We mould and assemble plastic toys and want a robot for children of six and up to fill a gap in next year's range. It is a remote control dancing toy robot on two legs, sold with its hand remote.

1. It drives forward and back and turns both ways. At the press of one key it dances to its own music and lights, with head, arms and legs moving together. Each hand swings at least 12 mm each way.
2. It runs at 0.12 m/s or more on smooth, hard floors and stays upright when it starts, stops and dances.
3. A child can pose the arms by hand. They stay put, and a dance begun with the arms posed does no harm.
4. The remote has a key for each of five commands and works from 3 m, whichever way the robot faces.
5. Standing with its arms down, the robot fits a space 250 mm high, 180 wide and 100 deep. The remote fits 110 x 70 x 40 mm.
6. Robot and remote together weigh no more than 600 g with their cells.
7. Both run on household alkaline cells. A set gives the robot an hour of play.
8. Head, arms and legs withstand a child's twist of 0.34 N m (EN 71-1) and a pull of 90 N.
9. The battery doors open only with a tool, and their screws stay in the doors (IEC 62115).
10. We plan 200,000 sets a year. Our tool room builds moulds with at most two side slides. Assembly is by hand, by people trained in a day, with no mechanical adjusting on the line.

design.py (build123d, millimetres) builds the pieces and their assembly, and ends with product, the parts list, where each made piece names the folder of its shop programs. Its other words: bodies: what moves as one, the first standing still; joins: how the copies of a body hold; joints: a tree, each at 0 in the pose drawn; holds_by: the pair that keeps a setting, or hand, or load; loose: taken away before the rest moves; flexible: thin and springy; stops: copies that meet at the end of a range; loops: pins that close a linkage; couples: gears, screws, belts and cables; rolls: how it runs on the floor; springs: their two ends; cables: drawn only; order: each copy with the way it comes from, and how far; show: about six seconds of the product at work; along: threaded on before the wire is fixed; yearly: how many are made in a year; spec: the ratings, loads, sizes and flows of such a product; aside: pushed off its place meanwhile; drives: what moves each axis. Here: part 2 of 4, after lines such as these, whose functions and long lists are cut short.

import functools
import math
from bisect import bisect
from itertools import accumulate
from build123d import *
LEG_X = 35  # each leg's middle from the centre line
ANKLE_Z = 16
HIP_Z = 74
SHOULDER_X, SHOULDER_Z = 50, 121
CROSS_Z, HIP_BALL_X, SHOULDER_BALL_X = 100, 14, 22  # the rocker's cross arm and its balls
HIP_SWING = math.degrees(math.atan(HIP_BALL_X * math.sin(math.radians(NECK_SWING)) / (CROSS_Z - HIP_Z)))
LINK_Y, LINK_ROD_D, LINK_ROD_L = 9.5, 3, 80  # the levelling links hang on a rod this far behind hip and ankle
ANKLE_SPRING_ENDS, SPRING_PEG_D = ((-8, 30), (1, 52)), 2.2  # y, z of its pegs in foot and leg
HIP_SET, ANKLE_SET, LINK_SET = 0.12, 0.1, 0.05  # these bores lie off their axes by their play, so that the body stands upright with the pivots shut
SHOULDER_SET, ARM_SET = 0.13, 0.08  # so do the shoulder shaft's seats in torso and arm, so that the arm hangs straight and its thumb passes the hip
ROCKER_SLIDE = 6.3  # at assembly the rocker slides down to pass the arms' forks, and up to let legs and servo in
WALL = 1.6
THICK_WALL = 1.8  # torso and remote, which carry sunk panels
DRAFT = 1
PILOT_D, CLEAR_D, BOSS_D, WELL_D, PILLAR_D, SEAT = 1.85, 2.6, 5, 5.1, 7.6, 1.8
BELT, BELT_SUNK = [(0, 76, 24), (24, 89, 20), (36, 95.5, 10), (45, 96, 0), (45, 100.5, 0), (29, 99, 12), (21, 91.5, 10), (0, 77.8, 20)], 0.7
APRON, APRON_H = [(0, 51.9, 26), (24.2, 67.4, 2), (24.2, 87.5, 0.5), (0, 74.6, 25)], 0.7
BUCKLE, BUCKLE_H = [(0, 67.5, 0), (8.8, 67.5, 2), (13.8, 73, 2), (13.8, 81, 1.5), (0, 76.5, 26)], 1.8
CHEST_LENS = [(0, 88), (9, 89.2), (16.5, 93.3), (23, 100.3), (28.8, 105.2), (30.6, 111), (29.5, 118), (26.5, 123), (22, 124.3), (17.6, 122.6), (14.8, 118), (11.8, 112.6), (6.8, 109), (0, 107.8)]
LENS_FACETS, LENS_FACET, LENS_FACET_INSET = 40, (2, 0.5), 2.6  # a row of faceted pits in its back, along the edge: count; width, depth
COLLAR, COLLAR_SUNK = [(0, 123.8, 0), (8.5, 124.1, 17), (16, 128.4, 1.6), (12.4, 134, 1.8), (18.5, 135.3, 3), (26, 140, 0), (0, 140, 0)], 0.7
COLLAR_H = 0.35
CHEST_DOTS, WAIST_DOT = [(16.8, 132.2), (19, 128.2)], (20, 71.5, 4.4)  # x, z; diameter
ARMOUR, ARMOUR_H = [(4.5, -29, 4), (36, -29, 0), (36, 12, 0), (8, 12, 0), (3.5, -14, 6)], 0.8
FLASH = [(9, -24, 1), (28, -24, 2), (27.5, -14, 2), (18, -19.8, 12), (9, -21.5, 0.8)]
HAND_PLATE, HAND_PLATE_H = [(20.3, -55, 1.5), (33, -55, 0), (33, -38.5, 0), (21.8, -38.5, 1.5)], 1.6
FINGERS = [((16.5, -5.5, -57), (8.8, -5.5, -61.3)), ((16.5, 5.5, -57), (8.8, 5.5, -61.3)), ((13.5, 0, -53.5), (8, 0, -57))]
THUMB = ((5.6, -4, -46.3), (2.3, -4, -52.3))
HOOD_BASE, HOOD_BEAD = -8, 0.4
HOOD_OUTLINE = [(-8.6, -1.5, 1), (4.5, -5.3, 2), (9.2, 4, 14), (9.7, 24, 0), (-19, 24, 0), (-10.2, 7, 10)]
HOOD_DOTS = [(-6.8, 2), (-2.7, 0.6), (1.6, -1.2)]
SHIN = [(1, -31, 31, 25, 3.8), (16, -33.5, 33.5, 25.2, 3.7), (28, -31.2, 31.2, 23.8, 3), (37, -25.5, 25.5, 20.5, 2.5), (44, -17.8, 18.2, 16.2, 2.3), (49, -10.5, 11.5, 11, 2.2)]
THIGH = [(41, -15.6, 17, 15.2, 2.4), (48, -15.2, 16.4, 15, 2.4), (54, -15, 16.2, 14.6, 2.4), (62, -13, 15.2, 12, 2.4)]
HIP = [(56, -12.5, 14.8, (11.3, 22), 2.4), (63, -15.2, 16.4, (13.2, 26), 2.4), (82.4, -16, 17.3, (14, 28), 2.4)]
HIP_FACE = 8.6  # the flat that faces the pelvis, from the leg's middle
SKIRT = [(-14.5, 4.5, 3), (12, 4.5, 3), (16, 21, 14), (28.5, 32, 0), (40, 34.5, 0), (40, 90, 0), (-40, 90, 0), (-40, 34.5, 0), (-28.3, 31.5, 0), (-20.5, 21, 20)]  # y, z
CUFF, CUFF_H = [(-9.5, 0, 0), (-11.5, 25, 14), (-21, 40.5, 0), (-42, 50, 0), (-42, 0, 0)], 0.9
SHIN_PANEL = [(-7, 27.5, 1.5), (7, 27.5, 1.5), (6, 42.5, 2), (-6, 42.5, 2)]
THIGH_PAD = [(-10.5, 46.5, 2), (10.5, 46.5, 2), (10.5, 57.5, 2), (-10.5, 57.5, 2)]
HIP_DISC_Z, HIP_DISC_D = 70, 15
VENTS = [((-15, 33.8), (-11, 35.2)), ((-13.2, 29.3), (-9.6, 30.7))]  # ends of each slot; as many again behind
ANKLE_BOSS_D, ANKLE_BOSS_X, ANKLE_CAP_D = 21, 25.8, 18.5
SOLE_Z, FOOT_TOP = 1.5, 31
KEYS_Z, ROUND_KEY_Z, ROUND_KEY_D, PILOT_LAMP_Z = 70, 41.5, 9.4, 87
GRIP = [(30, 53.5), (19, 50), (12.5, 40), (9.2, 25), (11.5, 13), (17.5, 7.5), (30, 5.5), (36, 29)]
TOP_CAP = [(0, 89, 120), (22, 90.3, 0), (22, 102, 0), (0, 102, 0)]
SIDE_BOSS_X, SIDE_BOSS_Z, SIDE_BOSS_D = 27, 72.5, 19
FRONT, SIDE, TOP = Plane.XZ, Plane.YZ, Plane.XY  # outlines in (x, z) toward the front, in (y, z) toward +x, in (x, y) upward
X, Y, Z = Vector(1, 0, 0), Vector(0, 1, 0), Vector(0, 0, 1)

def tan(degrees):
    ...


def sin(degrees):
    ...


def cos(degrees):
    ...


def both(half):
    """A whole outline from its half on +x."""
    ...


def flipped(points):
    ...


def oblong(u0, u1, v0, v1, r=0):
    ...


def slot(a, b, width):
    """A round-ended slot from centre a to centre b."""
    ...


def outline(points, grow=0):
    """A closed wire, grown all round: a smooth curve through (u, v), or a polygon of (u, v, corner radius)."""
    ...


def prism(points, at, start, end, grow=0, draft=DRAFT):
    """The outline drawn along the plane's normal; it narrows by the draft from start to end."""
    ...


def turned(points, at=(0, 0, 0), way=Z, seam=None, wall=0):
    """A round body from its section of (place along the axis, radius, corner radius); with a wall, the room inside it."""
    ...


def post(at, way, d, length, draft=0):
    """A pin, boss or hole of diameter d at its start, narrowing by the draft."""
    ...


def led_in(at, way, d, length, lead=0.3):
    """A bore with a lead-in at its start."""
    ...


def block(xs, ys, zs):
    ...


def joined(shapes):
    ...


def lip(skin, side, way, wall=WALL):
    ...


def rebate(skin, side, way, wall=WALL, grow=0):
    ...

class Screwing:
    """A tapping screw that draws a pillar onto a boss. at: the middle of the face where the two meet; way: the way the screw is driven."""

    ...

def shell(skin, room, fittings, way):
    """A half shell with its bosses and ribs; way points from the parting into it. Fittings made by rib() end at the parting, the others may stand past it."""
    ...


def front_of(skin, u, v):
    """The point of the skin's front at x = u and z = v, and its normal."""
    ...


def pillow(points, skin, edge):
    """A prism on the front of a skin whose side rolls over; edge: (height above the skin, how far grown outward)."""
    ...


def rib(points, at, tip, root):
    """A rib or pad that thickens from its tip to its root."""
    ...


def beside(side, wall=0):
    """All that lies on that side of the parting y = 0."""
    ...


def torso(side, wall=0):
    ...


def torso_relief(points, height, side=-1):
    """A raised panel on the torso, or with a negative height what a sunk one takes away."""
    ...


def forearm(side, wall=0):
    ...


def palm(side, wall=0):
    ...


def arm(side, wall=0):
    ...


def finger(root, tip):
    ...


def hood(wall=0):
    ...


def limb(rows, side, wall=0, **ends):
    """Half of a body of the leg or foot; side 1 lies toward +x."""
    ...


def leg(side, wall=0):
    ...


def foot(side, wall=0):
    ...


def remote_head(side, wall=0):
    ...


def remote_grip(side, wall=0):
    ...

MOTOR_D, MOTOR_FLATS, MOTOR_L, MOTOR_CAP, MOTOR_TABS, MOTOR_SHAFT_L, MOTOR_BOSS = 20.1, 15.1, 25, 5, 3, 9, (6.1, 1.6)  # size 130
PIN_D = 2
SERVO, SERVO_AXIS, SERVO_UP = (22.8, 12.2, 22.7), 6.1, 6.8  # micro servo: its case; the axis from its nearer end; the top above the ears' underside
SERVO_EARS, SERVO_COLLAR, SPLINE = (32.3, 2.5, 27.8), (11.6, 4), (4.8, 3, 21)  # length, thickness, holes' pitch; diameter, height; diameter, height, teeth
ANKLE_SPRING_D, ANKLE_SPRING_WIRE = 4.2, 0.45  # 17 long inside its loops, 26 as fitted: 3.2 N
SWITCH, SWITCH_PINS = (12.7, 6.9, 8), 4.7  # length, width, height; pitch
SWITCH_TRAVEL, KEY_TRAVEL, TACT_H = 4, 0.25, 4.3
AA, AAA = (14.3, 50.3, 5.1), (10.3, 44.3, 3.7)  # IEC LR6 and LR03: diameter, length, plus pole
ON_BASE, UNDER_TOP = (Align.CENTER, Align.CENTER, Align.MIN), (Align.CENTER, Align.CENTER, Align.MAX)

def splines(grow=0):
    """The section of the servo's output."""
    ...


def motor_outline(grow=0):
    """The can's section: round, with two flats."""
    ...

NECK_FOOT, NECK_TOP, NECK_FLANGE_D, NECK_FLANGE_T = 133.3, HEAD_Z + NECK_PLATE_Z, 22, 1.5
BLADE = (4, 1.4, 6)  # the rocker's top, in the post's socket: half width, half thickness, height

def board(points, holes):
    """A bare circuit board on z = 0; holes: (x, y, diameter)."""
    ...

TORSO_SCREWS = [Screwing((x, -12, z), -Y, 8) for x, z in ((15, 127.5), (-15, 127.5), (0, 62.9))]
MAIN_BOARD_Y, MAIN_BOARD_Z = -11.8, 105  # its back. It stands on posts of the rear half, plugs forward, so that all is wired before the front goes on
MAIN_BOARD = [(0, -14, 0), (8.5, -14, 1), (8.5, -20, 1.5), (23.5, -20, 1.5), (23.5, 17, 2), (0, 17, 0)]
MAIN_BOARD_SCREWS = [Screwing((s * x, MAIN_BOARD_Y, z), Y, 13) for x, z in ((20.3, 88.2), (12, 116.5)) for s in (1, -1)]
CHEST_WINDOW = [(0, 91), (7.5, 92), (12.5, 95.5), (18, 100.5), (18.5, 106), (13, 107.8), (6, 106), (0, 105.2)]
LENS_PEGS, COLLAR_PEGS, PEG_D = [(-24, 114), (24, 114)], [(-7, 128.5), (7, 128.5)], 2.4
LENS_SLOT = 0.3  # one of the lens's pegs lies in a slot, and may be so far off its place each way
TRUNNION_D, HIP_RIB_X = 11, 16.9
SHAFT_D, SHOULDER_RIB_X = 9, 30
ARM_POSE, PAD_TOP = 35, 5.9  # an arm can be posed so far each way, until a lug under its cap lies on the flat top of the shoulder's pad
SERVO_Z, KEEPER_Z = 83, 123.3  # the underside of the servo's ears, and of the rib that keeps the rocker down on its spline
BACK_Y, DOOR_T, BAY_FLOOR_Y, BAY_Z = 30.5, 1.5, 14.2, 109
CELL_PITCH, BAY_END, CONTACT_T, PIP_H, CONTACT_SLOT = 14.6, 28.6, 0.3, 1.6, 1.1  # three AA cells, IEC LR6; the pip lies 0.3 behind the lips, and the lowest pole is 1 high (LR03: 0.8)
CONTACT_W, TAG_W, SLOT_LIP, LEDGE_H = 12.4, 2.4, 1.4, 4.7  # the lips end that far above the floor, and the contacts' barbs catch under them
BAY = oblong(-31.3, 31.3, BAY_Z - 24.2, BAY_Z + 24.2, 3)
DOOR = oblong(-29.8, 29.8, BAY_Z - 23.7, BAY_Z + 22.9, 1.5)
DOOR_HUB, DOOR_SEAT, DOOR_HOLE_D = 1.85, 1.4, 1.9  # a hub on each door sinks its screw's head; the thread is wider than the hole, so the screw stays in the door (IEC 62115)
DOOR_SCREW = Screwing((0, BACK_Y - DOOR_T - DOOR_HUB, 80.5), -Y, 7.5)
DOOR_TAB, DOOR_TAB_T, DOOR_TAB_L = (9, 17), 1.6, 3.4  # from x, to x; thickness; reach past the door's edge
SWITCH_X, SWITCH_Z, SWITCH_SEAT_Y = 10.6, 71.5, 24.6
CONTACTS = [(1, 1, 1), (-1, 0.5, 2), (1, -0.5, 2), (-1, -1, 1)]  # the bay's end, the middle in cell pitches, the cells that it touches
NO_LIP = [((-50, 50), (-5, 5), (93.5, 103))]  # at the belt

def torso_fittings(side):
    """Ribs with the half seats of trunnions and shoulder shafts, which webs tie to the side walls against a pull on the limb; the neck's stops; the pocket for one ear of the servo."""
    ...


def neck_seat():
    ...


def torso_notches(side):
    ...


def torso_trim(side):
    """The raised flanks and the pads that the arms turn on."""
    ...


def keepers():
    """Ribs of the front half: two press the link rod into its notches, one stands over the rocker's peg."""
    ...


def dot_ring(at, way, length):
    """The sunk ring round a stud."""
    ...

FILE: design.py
def make_torso_front():
    dot_x, dot_z, dot_d = WAIST_DOT
    round_peg, (peg_x, peg_z) = LENS_PEGS
    with BuildPart() as front:
        add(torso(-1).fuse(torso_relief(both(APRON), APRON_H), torso_relief(both(BUCKLE), BUCKLE_H)))
        add(torso_trim(-1))
        add([torso_relief(both(BELT), -BELT_SUNK), torso_relief(both(COLLAR), -COLLAR_SUNK)], mode=Mode.SUBTRACT)
        add(torso(-1, THICK_WALL).cut(*torso_fittings(-1), *[s.boss() for s in TORSO_SCREWS]), mode=Mode.SUBTRACT)
        add(lip(torso, -1, -Y, THICK_WALL) - block(*NO_LIP[0]))
        add(torso_notches(-1), mode=Mode.SUBTRACT)
        add(joined(keepers()) & torso(-1, 1).fuse(beside(1)))
        add(prism(both(CHEST_WINDOW), FRONT, 20, 30, draft=-DRAFT), mode=Mode.SUBTRACT)
        add([post((x, -17, z), -Y, PEG_D + 0.05, 12, -0.6) for x, z in (round_peg, *COLLAR_PEGS)], mode=Mode.SUBTRACT)
        add(prism(slot((peg_x - LENS_SLOT, peg_z), (peg_x + LENS_SLOT, peg_z), PEG_D + 0.05), FRONT, 17, 29, draft=-0.6), mode=Mode.SUBTRACT)
        add(joined([dot_ring((s * x, -12, z), -Y, 16) for x, z in CHEST_DOTS for s in (1, -1)]) - torso(-1, 0.45), mode=Mode.SUBTRACT)
        add(joined([post((s * dot_x, -12, dot_z), -Y, dot_d, 16, -0.6) for s in (1, -1)]) - torso(-1, 0.1), mode=Mode.SUBTRACT)
        add([s.pilot() for s in TORSO_SCREWS], mode=Mode.SUBTRACT)
    return front.part


def battery_room():
    """The pocket for three AA cells, the contacts' slots and the door's recess."""
    lips = BAY_END - 2 * CONTACT_SLOT
    rooms = [oblong(-lips, lips, BAY_Z - 22.1, BAY_Z + 22.1)]
    for end, middle, cells in CONTACTS:
        z, half = BAY_Z + middle * CELL_PITCH, (CONTACT_W + (cells - 1) * CELL_PITCH) / 2
        rooms += [oblong(end * (BAY_END - CONTACT_SLOT), end * BAY_END, z - half, z + half), oblong(end * 20, end * (BAY_END - 0.5), z - half + SLOT_LIP, z + half - SLOT_LIP)]
    ridges = [prism(oblong(-20, 20, z - 0.7, z + 0.7), FRONT, -13, -BAY_FLOOR_Y - 3.3) for z in (BAY_Z - CELL_PITCH / 2, BAY_Z + CELL_PITCH / 2)]
    pocket = joined([prism(points, FRONT, -BAY_FLOOR_Y, -BACK_Y - 1, draft=-0.55) for points in rooms]).cut(*ridges)
    recess = prism(oblong(DOOR[0][0], DOOR[1][0], 75, DOOR[2][1], 1.5), FRONT, DOOR_T - BACK_Y, -BACK_Y - 1, 0.15, -DRAFT)
    tags = [block((end * (BAY_END - CONTACT_SLOT), end * BAY_END), (12, BAY_FLOOR_Y + 0.01), (BAY_Z + middle * CELL_PITCH - 1.5, BAY_Z + middle * CELL_PITCH + 1.5)) for end, middle, cells in CONTACTS if cells == 1]
    return [pocket, recess, *tags]


def barb_windows(contacts, wall, pitch, width, floor, corners):
    """Through the bay's floor and the foot of each lip. corners makes an outline from its spans along and across the cells."""
    edges = [(end, middle * pitch + s * (width + (cells - 1) * pitch) / 2, s) for end, middle, cells in contacts for s in (1, -1)]
    return [prism(corners((end * (wall - CONTACT_SLOT), end * (wall - 2 * CONTACT_SLOT - 0.2)), (edge - s * 0.03, edge - s * (SLOT_LIP + 0.2))), FRONT, -floor - LEDGE_H, 2 - floor, draft=-0.55) for end, edge, s in edges]


def aa_windows():
    return barb_windows(CONTACTS, BAY_END, CELL_PITCH, CONTACT_W, BAY_FLOOR_Y, lambda along, across: oblong(*along, BAY_Z + across[0], BAY_Z + across[1]))


def door_slots():
    """Deep enough for the door to tilt 6 degrees, as its screw lifts it."""
    return [block((s * (DOOR_TAB[0] - 0.2), s * (DOOR_TAB[1] + 0.2)), (BACK_Y - DOOR_T - DOOR_TAB_T - 0.6, BACK_Y - DOOR_T + 0.1), (BAY_Z + 22, BAY_Z + 60)) for s in (1, -1)]


def on_switch(half_width, z0, z1):
    return oblong(SWITCH_X - half_width, SWITCH_X + half_width, SWITCH_Z + z0, SWITCH_Z + z1)


def switch_slot(grow=0):
    """For the lever; its steel reaches on to the hooks' undersides."""
    return prism(on_switch(1.8, -SWITCH[0] / 2 - 0.1, SWITCH[0] / 2 + 0.1), FRONT, SWITCH[2] + 0.1 - SWITCH_SEAT_Y, -30, grow, -0.6)


def switch_cradle():
    """A seat between two cheeks, and a snap hook at each end."""
    half, side, back = SWITCH[0] / 2, SWITCH[1] / 2, SWITCH_SEAT_Y - SWITCH[2] - 0.1
    seat = rib(on_switch(side + 1.3, 1 - half, half - 1), FRONT, 5.5 - SWITCH_SEAT_Y, -28) - rib(on_switch(side + 0.06, -half, half), FRONT, -SWITCH_SEAT_Y, -10)
    arms = [rib(on_switch(1.5, s * (half - 0.45), s * (half + 1.2)), FRONT, 1.5 - back, -28) for s in (1, -1)]
    ramps = [prism([(back - 1.6, SWITCH_Z + s * (half + 0.4), 0), (back - 0.3, SWITCH_Z + s * (half - 0.55), 0), (back - 1.6, SWITCH_Z + s * (half - 0.55), 0)], SIDE, SWITCH_X - 2, SWITCH_X + 2, draft=0) for s in (1, -1)]
    return [seat, *[arm - ramp for arm, ramp in zip(arms, ramps)]]


def make_torso_rear():
    tub = rib(BAY, FRONT, WALL - BAY_FLOOR_Y, -BACK_Y)
    posts = [post(s.at, Y, BOSS_D - 0.4, BAY_FLOOR_Y - MAIN_BOARD_Y - 1, -0.6) for s in MAIN_BOARD_SCREWS]
    fittings = [*torso_fittings(1), tub, *switch_cradle(), *posts, post(DOOR_SCREW.at - 9 * Y, Y, BOSS_D, 9, -0.6), *[s.pillar(42) for s in TORSO_SCREWS]]
    lugs = [prism(oblong(s * (DOOR_TAB[0] - 2), s * (DOOR_TAB[1] + 2), DOOR[2][1] - 1, DOOR[2][1] + DOOR_TAB_L + 0.4, 1), FRONT, -18, -BACK_Y) for s in (1, -1)]  # over the door's tabs
    skin = torso(1).fuse(prism(BAY, FRONT, -8, -BACK_Y, 0.35), post(DOOR_SCREW.at, -Y, BOSS_D + 1.5, 4, -DRAFT), *lugs).fuse(*torso_trim(1))
    belt = torso_relief(both(BELT), -BELT_SUNK, 1) & joined([block((s * 33, s * 50), (-2, 40), (80, 110)) for s in (1, -1)])
    with BuildPart() as rear:
        add(shell(skin - belt, torso(1, THICK_WALL), fittings, Y))
        add(rebate(torso, 1, Y, THICK_WALL) - block(*NO_LIP[0]), mode=Mode.SUBTRACT)
        add(torso_notches(1), mode=Mode.SUBTRACT)
        add(battery_room(), mode=Mode.SUBTRACT)
        add(aa_windows(), mode=Mode.SUBTRACT)
        add([s.well(27 if s.at.Z > BAY_Z else 40) for s in TORSO_SCREWS] + [s.pilot() for s in (DOOR_SCREW, *MAIN_BOARD_SCREWS)] + door_slots(), mode=Mode.SUBTRACT)
        add(switch_slot(), mode=Mode.SUBTRACT)
    return rear.part


def door_hub(screw):
    return post(screw.at + Y * (DOOR_HUB + 0.1), -Y, PILLAR_D, DOOR_HUB + 0.1, DRAFT)


def door_well(screw):
    return turned([(-1, 0), (-1, DOOR_HOLE_D / 2), (DOOR_SEAT, DOOR_HOLE_D / 2), (DOOR_SEAT, WELL_D / 2), (4, WELL_D / 2 + 0.05), (4, 0)], screw.at, Y)


def make_battery_door():
    inner, edge = BACK_Y - DOOR_T, DOOR[2][1]
    tab = [(inner, edge - 3.6, 0), (inner, edge + DOOR_TAB_L, 0.4), (inner - DOOR_TAB_T, edge + DOOR_TAB_L, 0.4), (inner - DOOR_TAB_T, edge - 0.6, 0)]  # its ramp passes the top cell
    with BuildPart() as door:
        add(prism(DOOR, FRONT, -inner, -BACK_Y))
        add([prism(oblong(-5.5, 5.5, DOOR_SCREW.at.Z - 4.5, DOOR[0][1] + 5, 4), FRONT, -inner, -BACK_Y), door_hub(DOOR_SCREW)])
        for s in (1, -1):
            add(prism(tab, SIDE, s * DOOR_TAB[0], s * DOOR_TAB[1], draft=0))
        add(door_well(DOOR_SCREW), mode=Mode.SUBTRACT)
        for k in range(3):  # thumb grip
            add(prism(slot((-7, 91 + 3 * k), (7, 91 + 3 * k), 1.2), FRONT, 0.2 - BACK_Y, -BACK_Y - 0.4, draft=10))
    return door.part


def lens_facets():
    edge, (width, depth), facets = outline(both(CHEST_LENS), -LENS_FACET_INSET), LENS_FACET, []
    for k in range(LENS_FACETS):
        spot, along = edge @ (k / LENS_FACETS), edge % (k / LENS_FACETS)
        back, normal = front_of(torso(-1), spot.X, spot.Y)
        at = Plane(back, x_dir=normal.cross(Vector(along.X, 0, along.Y)), z_dir=normal)
        facets.append(prism(oblong(-width / 2, width / 2, -width / 2, width / 2), at, -0.3, depth, 0.4, 54))
    return facets


def make_chest_lens():
    with BuildPart() as lens:
        add(pillow(both(CHEST_LENS), torso(-1), [(1, 0), (1.9, -0.7), (2.6, -2), (3.1, -4.2)]) & torso(-1, -2.9))
        add(torso(-1, -0.04), mode=Mode.SUBTRACT)
        add(joined([post((x, -28, z), Y, PEG_D + 0.2, 8.5, 0.6) for x, z in LENS_PEGS]) & torso(-1, -1))
        add(lens_facets(), mode=Mode.SUBTRACT)
    return lens.part


def make_collar():
    with BuildPart() as collar:
        add(torso(-1, -COLLAR_H) & prism(both(COLLAR), FRONT, 0, 34, -0.1, -DRAFT))
        add(torso(-1, COLLAR_SUNK - 0.04), mode=Mode.SUBTRACT)
        add(joined([post((x, -28, z), Y, PEG_D + 0.2, 8, 0.6) for x, z in COLLAR_PEGS]) & torso(-1, 0.2))
        add(neck_seat(), mode=Mode.SUBTRACT)
    return collar.part


MAIN_BOARD_OUTLINE = both(MAIN_BOARD)
MAIN_BOARD_HOLES = [(s.at.X, s.at.Z - MAIN_BOARD_Z, CLEAR_D) for s in MAIN_BOARD_SCREWS]


def make_main_board():
    return board(MAIN_BOARD_OUTLINE, MAIN_BOARD_HOLES)


# ======== Battery contacts, bought with their springs clinched on: the back lies on z = 0, y = 0 is the cells' axis, the bay's floor is at -y. All
TAG_L, TAG_HOLE_D, SPRING_L = 4.6, 1, 4.7
BARB = (1, 3.6, 1.3)  # width, length, how far it stands out
AA_CONTACT, AA_SPRING = (CELL_PITCH, CONTACT_W - 0.2, 7.2, 7.4, 2.4), (6.4, 4.4, 0.5)  # pitch, width, below and above the axis, pip; the spring's foot, top and wire


def contact(cells, pitch, width, low, high, pip):
    """A plate, backed by the bay's wall, with a pip for each cell and a barb lanced from each edge. A single plate has a solder tag."""
    half, (wide, long, proud), tip = (width + (cells - 1) * pitch) / 2, BARB, LEDGE_H - 0.1 - low
    tag = [(0, -low - TAG_L, 0), (TAG_W / 2, -low - TAG_L, 0.8), (TAG_W / 2, -low, 0.3)] if cells == 1 else [(0, -low, 0)]
    barb = [(tip - long, 0, 0), (tip, proud, 0), (tip, proud + CONTACT_T, 0), (tip - long, CONTACT_T, 0)]
    with BuildPart() as plate:
        extrude(Face(outline(both([*tag, (half, -low, 0.5), (half, high, 0.5), (0, high, 0)]))), CONTACT_T, dir=Z)
        for s in (1, -1):
            add(block((s * (half - wide - 0.1), s * (half + 1)), (tip - long, tip + 0.1), (-1, 1)), mode=Mode.SUBTRACT)
            add(prism(barb, SIDE, s * (half - wide), s * half, draft=0))
        with GridLocations(pitch, 0, cells, 1):
            with Locations((0, 0, CONTACT_T)):
                Cone(pip / 2 + 1, pip / 2, PIP_H, align=ON_BASE)
            Cone(pip / 2 + 0.85, pip / 2 - 0.15, PIP_H, align=ON_BASE, mode=Mode.SUBTRACT)
        if cells == 1:
            with Locations((0, 1.3 - low - TAG_L)):
                Hole(TAG_HOLE_D / 2)
    return plate.part


def make_end_contact():
    return contact(1, *AA_CONTACT)


def make_bridge_contact():
    return contact(2, *AA_CONTACT)


def coil(foot, top, wire):
    """The room that a conical spring takes as fitted."""
    with BuildPart() as spring:
        Cone(foot / 2, top / 2, SPRING_L, align=ON_BASE)
        Cone(foot / 2 - wire, top / 2 - wire, SPRING_L, align=ON_BASE, mode=Mode.SUBTRACT)
    return spring.part


def make_contact_spring():
    return coil(*AA_SPRING)


BALL_D, FORK_T, CROSS_D, BAR_T = 5.2, 2.4, 4, 2.8
TRUNNION_FLATS, TRUNNION_END, HIP_SOCKET = 9.2, 14.6, 2
HIP_SCREW_UP, HIP_WIRE_DOWN, HIP_WINDOW = 2, 1.9, (3.4, 3.1)  # a motor's plug passes the window
SPLINE_TOP = SERVO_Z + SERVO_UP + SERVO_COLLAR[1] + SPLINE[1]
SOCKET_Z, SOCKET_D = SPLINE_TOP - SPLINE[1] + 0.3, 8  # the rocker's foot


def spline_socket():
    """It is pressed on the servo's 21-tooth spline, and is cored out above it."""
    teeth = Solid.extrude(Pos(0, 0, SOCKET_Z - 1) * Rot(0, 0, 90) * splines(-0.02), Z * (SPLINE_TOP - SOCKET_Z + 1))
    return teeth.fuse(post((0, 0, SOCKET_Z - 0.1), Z, SPLINE[0] + 0.9, 0.85, 45), post((0, 0, SOCKET_Z), Z, 3.4, CROSS_Z - SOCKET_Z - 0.5, DRAFT))


def make_rocker():
    """About the floor under the neck axis."""
    top = NECK_FOOT + BLADE[2] - 0.3
    bar = [(0, CROSS_Z - 4.5, 0), (3, CROSS_Z - 4.5, 0), (10.5, CROSS_Z - 1, 0), (10.5, CROSS_Z + 1, 0), (BLADE[0], CROSS_Z + 7, 4), (BLADE[0], top, 0.8), (0, top, 0)]
    with BuildPart() as rocker:
        add(prism(both(bar), FRONT, -BAR_T / 2, BAR_T / 2, draft=0))
        add(turned([(SOCKET_Z, 0), (SOCKET_Z + 0.01, SOCKET_D / 2), (SPLINE_TOP + 0.7, SOCKET_D / 2), (CROSS_Z + 0.5, 2.6), (CROSS_Z + 2.6, 0)], way=Z, seam=X))
        add(post((0, 0, KEEPER_Z - 1.8), -Y, 3, 5.5, DRAFT))
        with Locations((0, 0, CROSS_Z)):
            Cylinder(CROSS_D / 2, 2 * SHOULDER_BALL_X, rotation=(0, 90, 0))
            with Locations(*[(s * x, 0) for x in (HIP_BALL_X, SHOULDER_BALL_X) for s in (1, -1)]):
                Sphere(BALL_D / 2, rotation=(0, 90, 0))
        add(spline_socket(), mode=Mode.SUBTRACT)
    return rocker.part


def fork(length, slide=0):
    """A lever's arm along +y, with the slot for a ball that lies at that length and may slide so far in."""
    gap, floor = BALL_D / 2 + 0.12, length - slide - 3.3
    return both([(0, 0, 0), (4.5, 0, 0), (gap + 2.8, floor, 3), (gap + 1.9, length + 3, 1), (gap, length + 3, 0.6), (gap, floor, 1.8), (0, floor, 0)])


def hip_window(start, end):
    return prism(oblong(-HIP_WINDOW[0] / 2, HIP_WINDOW[0] / 2, -HIP_WIRE_DOWN - HIP_WINDOW[1] / 2, -HIP_WIRE_DOWN + HIP_WINDOW[1] / 2, 0.5), TOP, start, end, draft=0)


def trunnion_end(grow, start, end):
    """The trunnion's keyed end: round, with two flats; along z."""
    flats = prism(oblong(-TRUNNION_FLATS / 2, TRUNNION_FLATS / 2, -9, 9), TOP, start - 1, end + 1, grow, -DRAFT)
    return post((0, 0, start), Z, TRUNNION_D - 0.45 + 2 * grow, end - start, -DRAFT) & flats


def make_hip_lever():
    """z = 0 is its inner face."""
    floor = TRUNNION_END - (HIP_BALL_X - FORK_T / 2)
    with BuildPart() as lever:
        add(prism(fork(CROSS_Z - HIP_Z), TOP, 0, FORK_T, draft=0))
        Cone(7, 6.9, floor + HIP_SOCKET, align=ON_BASE)
        add(trunnion_end(0.1, floor, floor + 3), mode=Mode.SUBTRACT)
        with Locations((0, HIP_SCREW_UP)):
            Hole(CLEAR_D / 2)
        add(hip_window(-1, floor + 1), mode=Mode.SUBTRACT)
    return lever.part


LEVER_X = SHOULDER_BALL_X - FORK_T / 2
# The arm turns on its shaft against an O-ring, which an oval seat squeezes 12% in front and behind: it follows the dance, stays where a child puts it, and slips at its stop before the servo stalls.
SHAFT_COLLAR, RING_GROOVE, SHAFT_TIP = (-7.8, 11.4), (-6.3, -3.6, 8.2), (3.5, 9.8)  # x about the shoulder: from, diameter; from, to, diameter; end, diameter
RING_SEAT_D, RING_SEAT_OVAL, TIP_RIB_X = 11.7, 1.2, 1.7  # the seat's width; each half's arc has its centre this far past the parting
SHAFT_HUB_L, SHAFT_AT = SHOULDER_RIB_X - LEVER_X - 0.35, SHOULDER_X - LEVER_X


def shoulder_bore(grow=0):
    length = SHAFT_AT + SHAFT_TIP[0]
    return turned([(-0.5, 0), (-0.5, 4.9 + grow), (SHAFT_HUB_L - 1.7, 4.75 + grow), (SHAFT_HUB_L - 1.7 + grow, 3 + grow), (length + 0.5, 2.7 + grow), (length + 0.5, 0)])


def make_shoulder_lever():
    """z = 0 is its inner face; the hollow shaft reaches into the arm, which its collar keeps on."""
    collar, start, end, tip = (SHAFT_AT + x for x in (SHAFT_COLLAR[0], *RING_GROOVE[:2], SHAFT_TIP[0]))
    r, collar_r, groove_r, tip_r = (d / 2 for d in (SHAFT_D, SHAFT_COLLAR[1], RING_GROOVE[2], SHAFT_TIP[1]))
    with BuildPart() as lever:
        add(prism(fork(SHOULDER_Z - CROSS_Z, ROCKER_SLIDE), TOP, 0, FORK_T, draft=0))
        add(turned([(0, 0), (0, 6.5), (SHAFT_HUB_L - 0.06, 6.35), (SHAFT_HUB_L, r), (collar, r), (collar + 0.04, collar_r), (start - 0.05, collar_r), (start, groove_r), (end, groove_r), (end + 0.03, tip_r),
                    (tip - 0.8, tip_r - 0.07), (tip, tip_r - 0.7), (tip, 0)]))
        add(shoulder_bore(), mode=Mode.SUBTRACT)
    return lever.part


# ======== Left arm, about the shoulder; the right arm is its mirror image
ARM_SCREWS = [Screwing((x, -2.3, z), -Y, 7) for x, z in ((13.5, -14), (14.5, -45))]
TONGUE = (-5.5, 1.5, 0.9)  # the shoulder cap's: from x, to x, half thickness


def arm_notches():
    return [post((-11, 0, ARM_SET), X, SHAFT_D + 0.2, 4), block((TONGUE[0] - 0.1, TONGUE[1] + 0.1), (-TONGUE[2] - 0.1, TONGUE[2] + 0.1), (8.5, 15))]


def arm_lug(side):
    """Its slanted face lies flat on the pad at the end of the arm's swing."""
    apex, reach = PAD_TOP / cos(ARM_POSE), 7
    wedge = prism([(0, apex, 0), (side * reach, apex + reach * tan(ARM_POSE), 0), (side * reach, 14, 0), (0, 14, 0)], SIDE, -13, -6, draft=0)
    return wedge & turned([(-12, 0), (-11.7, 11.5), (-7, 11.9), (-7, 0)], way=X, seam=-side * Y)


def arm_half(side):
    """What both halves share: ball, forearm and hand with their plates and fingers, the stop's lug, and two ribs with the half seats of the O-ring and the shaft's tip."""
    skin = arm(side).fuse(forearm(side, -ARMOUR_H) & prism(ARMOUR, FRONT, 0, -side * 16), palm(side, -HAND_PLATE_H) & prism(HAND_PLATE, FRONT, 0, -side * 16))
    skin = skin.fuse(arm_lug(side), *[finger(*f) & beside(side) for f in [*FINGERS, THUMB] if f[0][1] * side >= 0])
    seats = [(RING_GROOVE[0] + 0.35, RING_GROOVE[1] - 0.35, (-side * RING_SEAT_OVAL, 0), RING_SEAT_D + 2 * RING_SEAT_OVAL), (TIP_RIB_X, TIP_RIB_X + 1.2, (0, -ARM_SET), SHAFT_TIP[1] + 0.1)]
    ribs = [rib(oblong(x0, x1, -8.2, 8.2), FRONT, side * 1.2, -side * 14) - post((x0 - 1, *centre), X, d, 4) for x0, x1, centre, d in seats]
    return shell(skin, arm(side, WALL), [*ribs, *[s.boss(12) if side < 0 else s.pillar(18) for s in ARM_SCREWS]], side * Y).cut(*arm_notches())


@functools.cache
def make_left_arm_front():
    with BuildPart() as front:
        add(arm_half(-1))
        add(prism(FLASH, FRONT, 2, 16, draft=-DRAFT) - forearm(-1, 0.4 - ARMOUR_H), mode=Mode.SUBTRACT)
        add([s.pilot() for s in ARM_SCREWS], mode=Mode.SUBTRACT)
    return front.part


@functools.cache
def make_left_arm_rear():
    with BuildPart() as rear:
        add(arm_half(1))
        add([s.well(20) for s in ARM_SCREWS], mode=Mode.SUBTRACT)
    return rear.part


def make_right_arm_front():
    return mirror(make_left_arm_front(), Plane.YZ)


def make_right_arm_rear():
    return mirror(make_left_arm_rear(), Plane.YZ)


def make_shoulder_cap():
    tongue = rib(oblong(TONGUE[0], TONGUE[1], -TONGUE[2] + 0.04, TONGUE[2] - 0.04), TOP, 9, 22)
    edge = hood(-HOOD_BEAD) - prism(HOOD_OUTLINE, FRONT, -20, 20, -1.6, 0)  # a bead runs round its open end
    with BuildPart() as cap:
        add(hood().fuse(edge & block((3, 20), (-20, 20), (-10, 30))))
        add(hood(WALL) - tongue, mode=Mode.SUBTRACT)
        add(prism(HOOD_OUTLINE, FRONT, -20, 20, draft=0), mode=Mode.INTERSECT)
        add(joined([dot_ring((x, side * 8, z), side * Y, 12) for x, z in HOOD_DOTS for side in (1, -1)]) - hood(0.45), mode=Mode.SUBTRACT)
    return cap.part


# ======== Left leg, about the floor under the ankle; the right leg is its mirror image
HIP_SCREW = Screwing((0, -13.8, 72.5), -X, 7, 0)
SHIN_SCREWS = [Screwing((0, y, 37.25), X, 10, 0) for y in (-16, 16)]  # their pillars meet the foot's top as the ankle's stops
TRUNNION_TIP = TRUNNION_END - LEG_X
LEVER_SCREW = Screwing((TRUNNION_TIP, 0, HIP_Z + HIP_SCREW_UP), X, 7.5)
ANKLE_PIN_D, ANKLE_SPIGOT_D = 4.4, 6.4  # only the spigot is cemented, so the pin passes the leg dry
SPRING_ROOM, PEG_SOCKET = 1.6, 2  # beside the ankle spring's loops; its peg's tip is carried by the outer half


def leg_trim(side):
    trim = [limb(SHIN, side, -CUFF_H) & prism(CUFF, SIDE, 0, side * 28), post((side * 22, 0, ANKLE_Z), side * X, ANKLE_BOSS_D + 0.6, ANKLE_BOSS_X - 22, 4)]
    if side > 0:
        trim += [limb(SHIN, 1, -0.6) & prism(SHIN_PANEL, SIDE, 8, 28), limb(THIGH, 1, -1.1) & prism(THIGH_PAD, SIDE, 5, 28),
                 limb(HIP, 1, -0.5, end=(10.5, "dome")) & post((5, 0, HIP_DISC_Z), X, HIP_DISC_D, 12, DRAFT)]
    return trim


def skirt(side, grow=0):
    return prism(SKIRT, SIDE, -2 * side, 29 * side, grow, 0.6)


def leg_lip_gaps():
    return [block((-5, 5), (-40, 40), (-5, 35)), post((-5, HIP_SCREW.at.Y, HIP_SCREW.at.Z), X, PILLAR_D + 1, 10)]

@functools.cache
def make_left_leg_outer():
    vents = [prism(slot((s * a[0], a[1]), (s * b[0], b[1]), 1.3), SIDE, 12, 28, draft=-0.6) for a, b in VENTS for s in (1, -1)]
    rod_stop = rib(oblong(LINK_Y - 0.6, LINK_Y + 0.6, HIP_Z - 3, HIP_Z + 6), SIDE, LINK_ROD_L / 2 - LEG_X + 0.2, 16)
    mouth = (SPRING_ROOM, *ANKLE_SPRING_ENDS[1])
    peg_boss = post(mouth, X, SPRING_PEG_D + 2, 14, -0.6).cut(led_in(mouth, X, SPRING_PEG_D + 0.06, PEG_SOCKET + 0.3), post(mouth, X, SPRING_PEG_D - 0.2, 8, 0.6))
    with BuildPart() as outer:
        add(leg(1).fuse(*leg_trim(1), post(HIP_SCREW.at, X, PILLAR_D, SEAT, DRAFT)))
        add(leg(1, WALL).cut(HIP_SCREW.pillar(15), rod_stop, peg_boss, *[s.boss(20) for s in SHIN_SCREWS]), mode=Mode.SUBTRACT)
        add(skirt(1), mode=Mode.INTERSECT)
        add(lip(leg, 1, X).cut(*leg_lip_gaps()))
        add(vents, mode=Mode.SUBTRACT)
        add([HIP_SCREW.well(18), post((20, 0, ANKLE_Z), X, ANKLE_SPIGOT_D + 0.04, 8), *[s.pilot() for s in SHIN_SCREWS]], mode=Mode.SUBTRACT)
    return outer.part


def trunnion_bore(grow=0):
    return post((-HIP_FACE + 3, 0, HIP_Z), -X, TRUNNION_D - 3 + 2 * grow, -HIP_FACE + 3 - TRUNNION_TIP - WALL + grow, 0.6)


@functools.cache
def make_left_leg_inner():
    hip = Plane((TRUNNION_TIP, 0, HIP_Z), x_dir=Y, z_dir=X)
    shank = post((-HIP_FACE + 0.5, 0, HIP_Z), -X, TRUNNION_D, -HIP_FACE + 0.5 - TRUNNION_TIP - HIP_SOCKET, 0.8)
    boss = post(LEVER_SCREW.at, X, 4.6, 8.6, 0.6)
    peg = turned([(-14, 0), (-14, 2), (-SPRING_ROOM, 1.85), (-SPRING_ROOM, SPRING_PEG_D / 2 + 0.02), (SPRING_ROOM + PEG_SOCKET, SPRING_PEG_D / 2 - 0.05, 0.4), (SPRING_ROOM + PEG_SOCKET, 0)], (0, *ANKLE_SPRING_ENDS[1]), X)
    stop = HIP_SWING - math.degrees(0.15 / LINK_Y)  # the link rod meets the slot's ends
    ends = [(LINK_Y * cos(stop), HIP_Z + s * LINK_Y * sin(stop)) for s in (1, -1)]
    with BuildPart() as inner:
        add(leg(-1).fuse(*leg_trim(-1), post(HIP_SCREW.at, -X, PILLAR_D, HIP_FACE - 0.2, DRAFT), shank, hip * trunnion_end(0, 0, HIP_SOCKET + 0.1)))
        add(leg(-1, WALL).fuse(trunnion_bore()).cut(boss, peg, HIP_SCREW.boss(9), *[s.pillar(22) for s in SHIN_SCREWS]), mode=Mode.SUBTRACT)
        add(peg & block((-1, 5), (-20, 20), (40, 60)))
        add(skirt(-1), mode=Mode.INTERSECT)
        add(rebate(leg, -1, -X).cut(*leg_lip_gaps()), mode=Mode.SUBTRACT)
        add(prism(slot(*ends, LINK_ROD_D + 0.3), SIDE, -HIP_FACE - 1, -HIP_FACE + 2.5, draft=0), mode=Mode.SUBTRACT)
        add(hip * hip_window(-1, WALL + 0.4), mode=Mode.SUBTRACT)
        add([HIP_SCREW.pilot(), LEVER_SCREW.pilot(), post((-20, 0, ANKLE_Z), -X, ANKLE_SPIGOT_D + 0.04, 8), *[s.well(24) for s in SHIN_SCREWS]], mode=Mode.SUBTRACT)
    return inner.part


def make_right_leg_outer():
    return mirror(make_left_leg_outer(), Plane.YZ)


def make_right_leg_inner():
    return mirror(make_left_leg_inner(), Plane.YZ)


def make_ankle_cap():
    """z = 0 lies on the leg; its pin is the ankle's pivot."""
    with BuildPart() as cap:
        add(turned([(-5.4, 0), (-5.4, ANKLE_PIN_D / 2 - 0.5), (-5, ANKLE_PIN_D / 2 - 0.03), (-2.1, ANKLE_PIN_D / 2), (-2.1, ANKLE_SPIGOT_D / 2 - 0.4), (-1.7, ANKLE_SPIGOT_D / 2 - 0.02), (0, ANKLE_SPIGOT_D / 2),
                    (0, ANKLE_CAP_D / 2), (1.1, ANKLE_CAP_D / 2 - 0.1, 0.7), (1.7, 4, 8), (1.7, 0)]))
        add(post((0, 0, -5.5), Z, 1.8, 5.3, 0.6), mode=Mode.SUBTRACT)
    return cap.part


# ======== Foot and its drive, about the floor under the ankle
MODULE, PINION_TEETH, WHEEL_TEETH, SHIFT, MESH_PLAY = 0.5, 8, (28, 30, 30), 0.35, 0.03  # three stages, 49 to 1; the play in the bores adds to the mesh's
TYRE_D, TYRE_W, RIM_D, ROLLER_D, ROLLER_W = 23, 6, 19, 9, 7
CENTRES = [MODULE * (PINION_TEETH + teeth) / 2 + MESH_PLAY for teeth in WHEEL_TEETH]
AXLE = (7.5, TYRE_D / 2)  # y, z
GEAR_2 = (AXLE[0] - CENTRES[2], AXLE[1])
GEAR_1 = (GEAR_2[0] - CENTRES[1], AXLE[1])
MOTOR_RISE = 6  # degrees above the line of the gears
MOTOR = (GEAR_1[0] - CENTRES[0] * cos(MOTOR_RISE), GEAR_1[1] + CENTRES[0] * sin(MOTOR_RISE))
ROLLERS = [(-41.5, ROLLER_D / 2), (25.5, ROLLER_D / 2 + 0.2)]  # the heel's only catches a backward rock
PLATE_X, PLATE_T, CASE_X, CASE_T = 8.4, 1.4, 17.7, 1.2  # the motor's face; the inside of the case's floor
STEP_Y, STEP_X = -6.2, 15.8  # toward the toe the case is shallower
FACE, GEAR_X, THRUST_D = 2, (10.25, 12.75, 15.25), 4.2  # the wheels' width, where each begins, and its thrust boss
AXLE_X, GEAR_PIN_X, GEAR_PIN_L, RUNNING_D = (-12, 19), (8.5, 9.1), 10, PIN_D + 0.12
SHANK_D, SHANK_X = 2.8, (1.7, GEAR_X[2])  # the axle's thick middle: wheel and output gear are pressed up to its shoulders
EARS = [(-10, 23.9), (22.5, 20)]  # under the skirt, and in the heel
FOOT_SCREWS = [Screwing((PLATE_X, y, z), X, socket=0) for y, z in EARS]
CASE_BOSSES = [Screwing((PLATE_X + 2 * PLATE_T, y, z), X, 6) for y, z in EARS]
CASE_SCREW = Screwing((PLATE_X + PLATE_T, -1, 24.7), -X, 5.6)  # it shuts the gear case before the drive goes into the foot
LINK_T, LINK_X, LINK_BAR = 3, -7.2, (LINK_Y - 3.5, LINK_Y + 2)  # the bar: from y, to y
LINK_PIN_L, LINK_PIN_X = 12, -15.8  # a steel pin, as thick as the rod
BUSH_D, BUSH_L, BUSH_X = 4.6, 5.8, LINK_X - 0.25  # the link's eye keeps it in its seat
MOTOR_TAB_Y = 0.33 * MOTOR_D


def foot_notches(side):
    """Half of each opening in the rim: for wheel and rollers in the sole, for link, spring and leads on top."""
    gaps = [(AXLE[0], 8.8, 4.4), *[(y, 4.8, ROLLER_W / 2 + 0.3) for y, _ in ROLLERS]]
    notches = [prism(oblong(y - half, y + half, -1, 4), SIDE, -2 * side, side * deep, draft=0.6) for y, half, deep in gaps]
    notches += [prism(oblong(LINK_BAR[0] - 2.6, LINK_BAR[1] + 2.6, FOOT_TOP - 3, FOOT_TOP + 2), SIDE, -2 * side, side * (LINK_T / 2 + 0.3), draft=0.6)]
    return notches + [prism(oblong(ANKLE_SPRING_ENDS[0][0] - 3.4, 0.5, FOOT_TOP - 3, FOOT_TOP + 2), SIDE, -2 * side, side * (ANKLE_SPRING_D / 2 + 0.4), draft=0.6)]


def foot_half(side, fittings, holes):
    bosses = [post((side * (ROLLER_W / 2 + 0.3), y, z), side * X, 4.2, 20, -0.6) for y, z in ROLLERS]
    seats = [post((side * 3, y, z), side * X, PIN_D + 0.15, 5.2, 0.6) for y, z in ROLLERS]
    skin = foot(side).fuse(post((side * 21, 0, ANKLE_Z), side * X, 8, 2.2, 5))
    return shell(skin, foot(side, WALL), bosses + fittings, side * X).cut(*seats, *holes, post((side * 19.5, 0, ANKLE_Z + ANKLE_SET), side * X, ANKLE_PIN_D + 0.2, 6))


def make_foot_left_half():
    """The half on +x, which takes the screws' threads."""
    with BuildPart() as half:
        add(foot_half(1, [s.boss(12) for s in CASE_BOSSES], [s.pilot() for s in CASE_BOSSES]))
        add(lip(foot, 1, X))
        add(foot_notches(1), mode=Mode.SUBTRACT)
    return half.part


def motor_tab_relief(grow=0):
    return post((PLATE_X - MOTOR_L, MOTOR[0] - MOTOR_TAB_Y, MOTOR[1]), -X, 3.4 + 2 * grow, MOTOR_TABS + 0.45 + grow, 3)


def make_axle_bush():
    """A cup whose floor takes the axle's end; z = 0 is its mouth."""
    with BuildPart() as bush:
        add(turned([(-BUSH_L, 0), (-BUSH_L, BUSH_D / 2 - 0.35), (0.3 - BUSH_L, BUSH_D / 2 - 0.06), (0, BUSH_D / 2), (0, RUNNING_D / 2 + 0.35), (-0.3, RUNNING_D / 2 + 0.05), (1 - BUSH_L, RUNNING_D / 2), (1 - BUSH_L, 0)]))
    return bush.part


def make_foot_right_half():
    """The half on -x, with the seats of the axle's bush and the link's pin, the spring's peg, and two stops that bear on the motor's end cap, clear of its bearing and shaft."""
    bearing = [post((BUSH_X, *AXLE), -X, BUSH_D + 2.4, 15, -0.6), post((BUSH_X, LINK_Y, ANKLE_Z), -X, LINK_ROD_D + 3.2, 15, -0.6)]
    pin_seat = led_in((BUSH_X, LINK_Y, ANKLE_Z), -X, LINK_ROD_D - 0.04, BUSH_X - LINK_PIN_X).fuse(post((BUSH_X, LINK_Y, ANKLE_Z), -X, 2.2, 12, 0.6))
    stops = [rib(oblong(MOTOR[0] - 2.5, MOTOR[0] + 2.5, MOTOR[1] + s * 5.5, MOTOR[1] + s * 6.8), SIDE, PLATE_X - MOTOR_L - 0.25, -22) for s in (1, -1)]
    peg = turned([(-6, 0), (-6, SPRING_PEG_D / 2), (ANKLE_SPRING_D / 2 + 0.15, SPRING_PEG_D / 2 - 0.08, 0.4), (ANKLE_SPRING_D / 2 + 0.15, 0)], (0, *ANKLE_SPRING_ENDS[0]), X)
    seat = turned([(-0.5, 0), (-0.5, BUSH_D / 2 + 0.12), (BUSH_L, BUSH_D / 2 + 0.05), (BUSH_L, 1.8), (12.3, 1.7), (12.3, 0)], (BUSH_X, *AXLE), -X)
    with BuildPart() as half:
        add(foot_half(-1, [*bearing, *stops, *[s.pillar(32) for s in FOOT_SCREWS]], [seat, pin_seat, motor_tab_relief(), *[s.well(34) for s in FOOT_SCREWS]]))
        add(rebate(foot, -1, -X), mode=Mode.SUBTRACT)
        add(foot_notches(-1), mode=Mode.SUBTRACT)
        add(peg)
    return half.part


CASE = [(MOTOR[0] - 4.6, 3.9, 0), (AXLE[0] + 9.5, 3.9, 0), (AXLE[0] + 9.5, AXLE[1] + 9.5, 9), (GEAR_1[0] - 4.5, AXLE[1] + 9.5, 8), (MOTOR[0] - 4.6, MOTOR[1] + 2.5, 3)]  # y, z
CASE_EARS = [slot(EARS[0], (EARS[0][0], 17), 7.4), slot(EARS[1], (AXLE[0] + 6, AXLE[1] + 3), 7.4), slot((CASE_SCREW.at.Y, CASE_SCREW.at.Z), (CASE_SCREW.at.Y, 19), 6)]
SPIGOT_D, PINION_FACE, PINION_HUB_D = 4.6, 4.5, 3.6


def motor_seat(grow, draft):
    """Along the motor's can, from the plate."""
    at = Plane((PLATE_X, *MOTOR), x_dir=Y, z_dir=X)
    return Solid.make_loft([at * motor_outline(grow), at.offset(-8) * motor_outline(grow + 8 * tan(draft))], ruled=True)


def make_motor_plate():
    top, pad = PLATE_X + PLATE_T, PLATE_X + MOTOR_BOSS[1]  # the first gear runs on a pad, which keeps its teeth off the motor's boss
    with BuildPart() as plate:
        add([prism(points, SIDE, PLATE_X, top, draft=0) for points in (CASE, *CASE_EARS, oblong(MOTOR[0] - 11.4, MOTOR[0] + 11.4, 3.6, 21.3, 3))])
        add(motor_seat(1.25, -0.6) - motor_seat(-0.02, 0.6))  # it grips the can at its root
        add([post((top, *GEAR_1), X, 3.6, pad - top), post((top, *GEAR_2), X, 3.6, GEAR_X[1] - top - 0.3), post(CASE_SCREW.at - X * PLATE_T, -X, BOSS_D, CASE_SCREW.depth - 0.3, 0.6)])
        add([led_in((PLATE_X, *at), X, d, 2) for at, d in ((MOTOR, MOTOR_BOSS[0] + 0.1), (AXLE, SHANK_D + 0.12))], mode=Mode.SUBTRACT)
        add([led_in((pad, *GEAR_1), -X, PIN_D - 0.03, 2, 0.1), *[led_in((top, *ear), -X, SPIGOT_D, 1.5) for ear in EARS]], mode=Mode.SUBTRACT)
        add([led_in((GEAR_X[1] - 0.3, *GEAR_2), -X, PIN_D + 0.04, GEAR_X[1] - 0.3 - GEAR_PIN_X[1]), CASE_SCREW.pilot()], mode=Mode.SUBTRACT)
    return plate.part


def case_room(grow=0):
    """Open at the bottom, where the sole closes it."""
    room = prism([(y, z - 5 * (z < 4), r) for y, z, r in CASE], SIDE, PLATE_X, CASE_X + grow, grow - 1.1, 0.6)
    return room - block((STEP_X + grow, 30), (-40, STEP_Y + 1.1 - grow), (-9, 30))


def make_gear_case():
    rim, back = PLATE_X + PLATE_T, CASE_X + CASE_T
    with BuildPart() as case:
        add(prism(CASE, SIDE, rim, back, draft=0.6) - block((STEP_X + CASE_T, 30), (-40, STEP_Y), (0, 30)))
        add([prism(points, SIDE, rim, rim + PLATE_T, draft=0) for points in CASE_EARS])
        add([post((rim, *ear), -X, SPIGOT_D - 0.2, PLATE_T - 0.1) for ear in EARS] + [post((x + 0.7, *at), X, 4, length) for x, at, length in ((STEP_X, GEAR_1, 3.1), (CASE_X, GEAR_2, 1.7))])
        add(case_room() - post((GEAR_X[2], *GEAR_1), X, 3.6, 4, -DRAFT), mode=Mode.SUBTRACT)
        add([post((PLATE_X, *ear), X, CLEAR_D, 4) for ear in (*EARS, (CASE_SCREW.at.Y, CASE_SCREW.at.Z))] + [led_in((CASE_X, *AXLE), X, RUNNING_D, 3), post((STEP_X - 1, *MOTOR), X, PINION_HUB_D + 0.8, 4)], mode=Mode.SUBTRACT)
        add([led_in((mouth, *at), X, PIN_D + 0.04, x + 0.2 + GEAR_PIN_L - mouth, 0.4) for x, mouth, at in zip(GEAR_PIN_X, (GEAR_X[2], CASE_X), (GEAR_1, GEAR_2))], mode=Mode.SUBTRACT)
        for x, y in ((back, 20), (STEP_X + CASE_T, STEP_Y)):  # bevels that clear the instep
            add(prism([(x - 1.2, 21.1, 0), (x + 0.1, 19.8, 0), (x + 0.1, 21.1, 0)], FRONT, -y, 25, draft=0), mode=Mode.SUBTRACT)
    return case.part


def teeth(count, shift):
    """Involute teeth of 20 degrees; the first points along +x."""
    pitch = MODULE * count / 2
    base, tip, root = pitch * cos(20), pitch + MODULE * (1 + shift) - 0.05 * (shift > 0), pitch - MODULE * (1.25 - shift)
    involute = lambda r: math.tan(a := math.acos(min(base / r, 1))) - a
    half = lambda r: math.degrees((MODULE * (math.pi / 2 + 2 * shift * tan(20)) - 0.02) / (2 * pitch) + involute(pitch) - involute(r))
    spot = lambda r, angle: (r * cos(angle), r * sin(angle))
    start, edges = max(base, root), []
    flank = (start, start + 0.45 * (tip - start), tip)
    for k in range(count):
        a, following = 360 * k / count, 360 * (k + 1) / count
        edges += [Edge.make_three_point_arc(*[spot(r, a - half(r)) for r in flank]), Edge.make_line(spot(tip, a - half(tip)), spot(tip, a + half(tip))), Edge.make_three_point_arc(*[spot(r, a + half(r)) for r in flank[::-1]])]
        gap = [spot(start, a + half(start)), spot(root, a + half(start)), spot(root, following - half(start)), spot(start, following - half(start))]
        edges += [Edge.make_line(p, q) for p, q in zip(gap, gap[1:]) if p != q]
    return Face(Wire(edges))


def make_pinion():
    """It is pressed on until the shaft meets the floor of its bore."""
    depth = PLATE_X + MOTOR_SHAFT_L - GEAR_X[0]
    with BuildPart() as pinion:
        extrude(teeth(PINION_TEETH, SHIFT), PINION_FACE, dir=Z)
        add(post((0, 0, PINION_FACE), Z, PINION_HUB_D, depth + 0.9 - PINION_FACE, 0.6))
        add(led_in((0, 0, 0), Z, PIN_D - 0.04, depth), mode=Mode.SUBTRACT)  # any tighter, and the hub would split
    return pinion.part


def compound_gear(count):
    """A wheel with the next stage's pinion on it; it runs on a steel pin."""
    with BuildPart() as gear:
        extrude(teeth(count, -SHIFT), FACE, dir=Z)
        extrude(teeth(PINION_TEETH, SHIFT), 2 * FACE + 0.7, dir=Z)
        Cylinder(THRUST_D / 2, 0.15, align=UNDER_TOP)
        Hole(RUNNING_D / 2)
    return gear.part


def make_first_gear():
    return compound_gear(WHEEL_TEETH[0])


def make_second_gear():
    return compound_gear(WHEEL_TEETH[1])


def make_output_gear():
    with BuildPart() as gear:
        extrude(teeth(WHEEL_TEETH[2], -SHIFT), FACE, dir=Z)
        Cylinder(2.5, FACE + 0.2, align=ON_BASE)
        add(led_in((0, 0, 0), Z, PIN_D - 0.06, FACE + 1, 0.2), mode=Mode.SUBTRACT)
    return gear.part


def axle_profile(point=0.3):
    """Place along the axle, radius."""
    length, start, end, r = AXLE_X[1] - AXLE_X[0], SHANK_X[0] - AXLE_X[0], SHANK_X[1] - AXLE_X[0], PIN_D / 2
    return [(0, 0), (0, r - point), (point, r), (start, r), (start, SHANK_D / 2), (end, SHANK_D / 2), (end, r), (length - point, r), (length, r - point), (length, 0)]


def make_axle():
    """Knurled under wheel and output gear."""
    with BuildPart() as axle:
        add(turned(axle_profile()))
    return axle.part


def make_wheel():
    """z = 0 is the middle of the tyre; the long hub spaces it from the motor plate."""
    r, half, hub, bore = RIM_D / 2, TYRE_W / 2, PLATE_X - 0.2, (PIN_D - 0.03) / 2
    with BuildPart() as wheel:
        add(turned([(-half, bore), (-half, 2.4), (half - 0.7, 2.5), (half - 0.7, r - 1.6), (-half, r - 1.5), (-half, r - 0.4), (0.5 - half, r - 0.03), (half, r + 0.03), (half, r + 0.8), (half + 0.9, r + 0.8),
                    (half + 0.9, 2.7), (hub, 2.6), (hub, SHANK_D / 2 + 0.2), (SHANK_X[0], SHANK_D / 2 + 0.1), (SHANK_X[0], bore + 0.2), (SHANK_X[0] - 0.2, bore)]))
    return wheel.part


def make_tyre():
    """Stretched 3% over the rim."""
    with BuildPart() as tyre:
        add(turned([(-TYRE_W / 2, RIM_D / 2 - 0.3), (-TYRE_W / 2, TYRE_D / 2 - 0.05, 0.7), (0, TYRE_D / 2), (TYRE_W / 2, TYRE_D / 2 - 0.05, 0.7), (TYRE_W / 2, RIM_D / 2 - 0.23)]))
    return tyre.part


def make_roller():
    half, r = ROLLER_W / 2, ROLLER_D / 2
    with BuildPart() as roller:
        add(turned([(-half, PIN_D / 2 + 0.13), (-half, r - 0.15, 0.8), (0, r), (half, r - 0.15, 0.8), (half, PIN_D / 2 + 0.13), (0, PIN_D / 2 + 0.08)]))
    return roller.part


def link_crank(grow=0):
    """The link seen from the front: its lower end steps aside to pass the wheel."""
    t = LINK_T / 2
    return [(LINK_X + grow, 8, 0), (LINK_X + grow, 24.4, 0), (-t + grow, 28.8, 0), (-t + grow, 82, 0), (t, 82, 0), (t, 27.6, 0), (LINK_X + LINK_T, 23.2, 0), (LINK_X + LINK_T, 8, 0)]


def make_level_link():
    bore = LINK_ROD_D / 2 + 0.07
    with BuildPart() as link:
        with BuildSketch(SIDE):
            with Locations((sum(LINK_BAR) / 2, (HIP_Z + ANKLE_Z) / 2)):
                RectangleRounded(LINK_BAR[1] - LINK_BAR[0], HIP_Z - ANKLE_Z, 2)
            with Locations((LINK_Y, ANKLE_Z)):
                Circle(3.4)
        extrude(amount=10, both=True)
        add(prism(link_crank(), FRONT, -20, 0, draft=0), mode=Mode.INTERSECT)
        add(turned([(-3, 0), (-3, bore + 1), (0, bore + 1.1), (3, bore + 1), (3, 0)], (0, LINK_Y, HIP_Z), X))
        add(turned([(-6, 0), (-6, bore + 0.07), (0, bore), (6, bore + 0.07), (6, 0)], (0, LINK_Y, HIP_Z - LINK_SET), X), mode=Mode.SUBTRACT)
        add(post((-10, LINK_Y, ANKLE_Z + LINK_SET), X, 2 * bore, 10), mode=Mode.SUBTRACT)
    return link.part


# ======== Remote
SIDE_KEY = [(9.7, -9.6, 1), (15.5, -8.2, 9), (20.6, -3, 7), (20.6, 3, 7), (15.5, 8.2, 9), (9.7, 9.6, 1)]  # about the middle of the cluster
END_KEY = [(0, 5, 0), (2.6, 5, 2.5), (4.2, 2.5, 0.6), (7.3, 2.5, 1), (5, 11.2, 1.2), (0, 11.2, 0)]
ARROW = [(-1.2, -2.2, 0), (1.2, -2.2, 0), (1.2, 0.2, 0), (2.4, 0.2, 0), (0, 2.6, 0), (-2.4, 0.2, 0), (-1.2, 0.2, 0)]
SIDE_KEY_AT, END_KEY_AT = 14.2, 8  # where each bears on its switch
KEY_Y, KEY_FLANGE, KEY_PLAY = -9.1, 1, 0.2  # the keys' backs
KEY_FLOAT = 0.35  # between flange and sleeve, so that no tolerance holds a switch down
KEY_TOPS, KEY_CAP = (9.3, 8.9, 6.3), 4  # height of the side, end and round keys' domes; how far below that their hollows end
REMOTE_BOARD_Y = KEY_Y + TACT_H
REMOTE_BOARD = [(0, 33, 0), (14.5, 33, 2), (14.5, 58, 1), (20, 64, 2), (20, 78.5, 2), (7.2, 78.5, 1), (7.2, 90, 1.5), (0, 90, 0)]
REMOTE_SUPPLY_PAD, EMITTER_PADS = (12, 53), (0, 83.3)
REMOTE_BOARD_SCREWS = [Screwing((x, REMOTE_BOARD_Y, 47), -Y, 5.6) for x in (-10, 10)]
REMOTE_SCREWS = [Screwing((x, -3.5, z), -Y, 7) for x, z in ((-11.5, 84.5), (11.5, 84.5), (0, 17))]
AAA_PITCH, AAA_BAY_Z, AAA_FLOOR_Y, AAA_CONTACT_W, REMOTE_BACK_Y = 16.4, 31.5, 1.3, 9.6, 14.2  # two AAA cells, IEC LR03
AAA_END = (AAA[1] + SPRING_L + PIP_H) / 2 + CONTACT_T
AAA_CONTACT, AAA_SPRING = (AAA_PITCH, AAA_CONTACT_W - 0.2, 5.2, 6, 1.8), (5.4, 3.6, 0.4)
AAA_CONTACTS = [(1, 0, 2), (-1, -0.5, 1), (-1, 0.5, 1)]  # the solder tags lie at the bottom, far from the board
AAA_BAY = oblong(-15.8, 15.8, AAA_BAY_Z - AAA_END - 2.2, AAA_BAY_Z + AAA_END + 2.2, 2.5)
AAA_DOOR = oblong(-14.4, 14.4, AAA_BAY_Z - AAA_END - 0.8, AAA_BAY_Z + AAA_END + 0.8, 1.2)
REMOTE_DOOR_SCREW = Screwing((0, REMOTE_BACK_Y - DOOR_T - DOOR_HUB, AAA_BAY_Z), -Y, 8.2)
SUNK, GRIP_H, TOP_CAP_H, EMITTER_Z, SIDE_PEG_D = 0.8, 0.8, 0.4, 89.3, 4.4
EMITTER_RIB_T, EMITTER_RIB_Y = 1.1, -2.9  # a rib of the rear half reaches so far between the emitter's leads, and takes a knock on its tip
GRIP_BEHIND = [(17.2, 7.6, 1), (30, 3.6, 0), (30, 56.5, 0), (17.2, 48.8, 1)]
REMOTE_NO_LIP = [((-30, 30), (-5, 5), (2.5, 54)), ((-24, 24), (-5, 5), (85, 103))]  # under grips and top cap


def circle(u, v, d):
    return [(u + d / 2 * cos(a), v + d / 2 * sin(a)) for a in range(0, 360, 30)]


def key_outlines():
    """The five keys as they lie in the remote's face."""
    cluster = [[(s * u, KEYS_Z + s * v, r) for u, v, r in key] for key in (SIDE_KEY, both(END_KEY)) for s in (1, -1)]
    return cluster + [circle(0, ROUND_KEY_Z, ROUND_KEY_D)]


def remote_notches(side):
    """The openings in the rim: for the side bosses; in front for the emitter; behind for grips and top cap, so that the rear half slides off them."""
    trim = [post((0, 0, EMITTER_Z + 0.2), Z, 5.15, 8)] if side < 0 else [prism(both(TOP_CAP), FRONT, 2, -18, 0.05, 0.6), grip_area(1, 1), grip_area(1, -1)]
    return trim + [post((s * 23, 0, SIDE_BOSS_Z), s * X, SIDE_PEG_D + 0.05, 6) for s in (1, -1)]


def grip_area(side, s, grow=0):
    """The prism that bounds the grip on side s in one half."""
    points = GRIP if side < 0 else GRIP_BEHIND
    return prism(points if s > 0 else flipped(points), FRONT, 2 * side * (not grow), -side * 18, grow, 0.6 * side)


def remote_recesses():
    """In the front half, for grips and top cap."""
    grips = joined([grip_area(-1, s) for s in (1, -1)]) - remote_grip(-1, SUNK)
    return [grips, prism(both(TOP_CAP), FRONT, -2, 18, draft=-0.6) - remote_head(-1, SUNK)]


def key_guides(grow=0):
    """The keys' openings, wider toward the inside, from which the keys go in."""
    return [prism(points, FRONT, -KEY_Y, 20, KEY_PLAY + grow, 0.6) for points in key_outlines()]
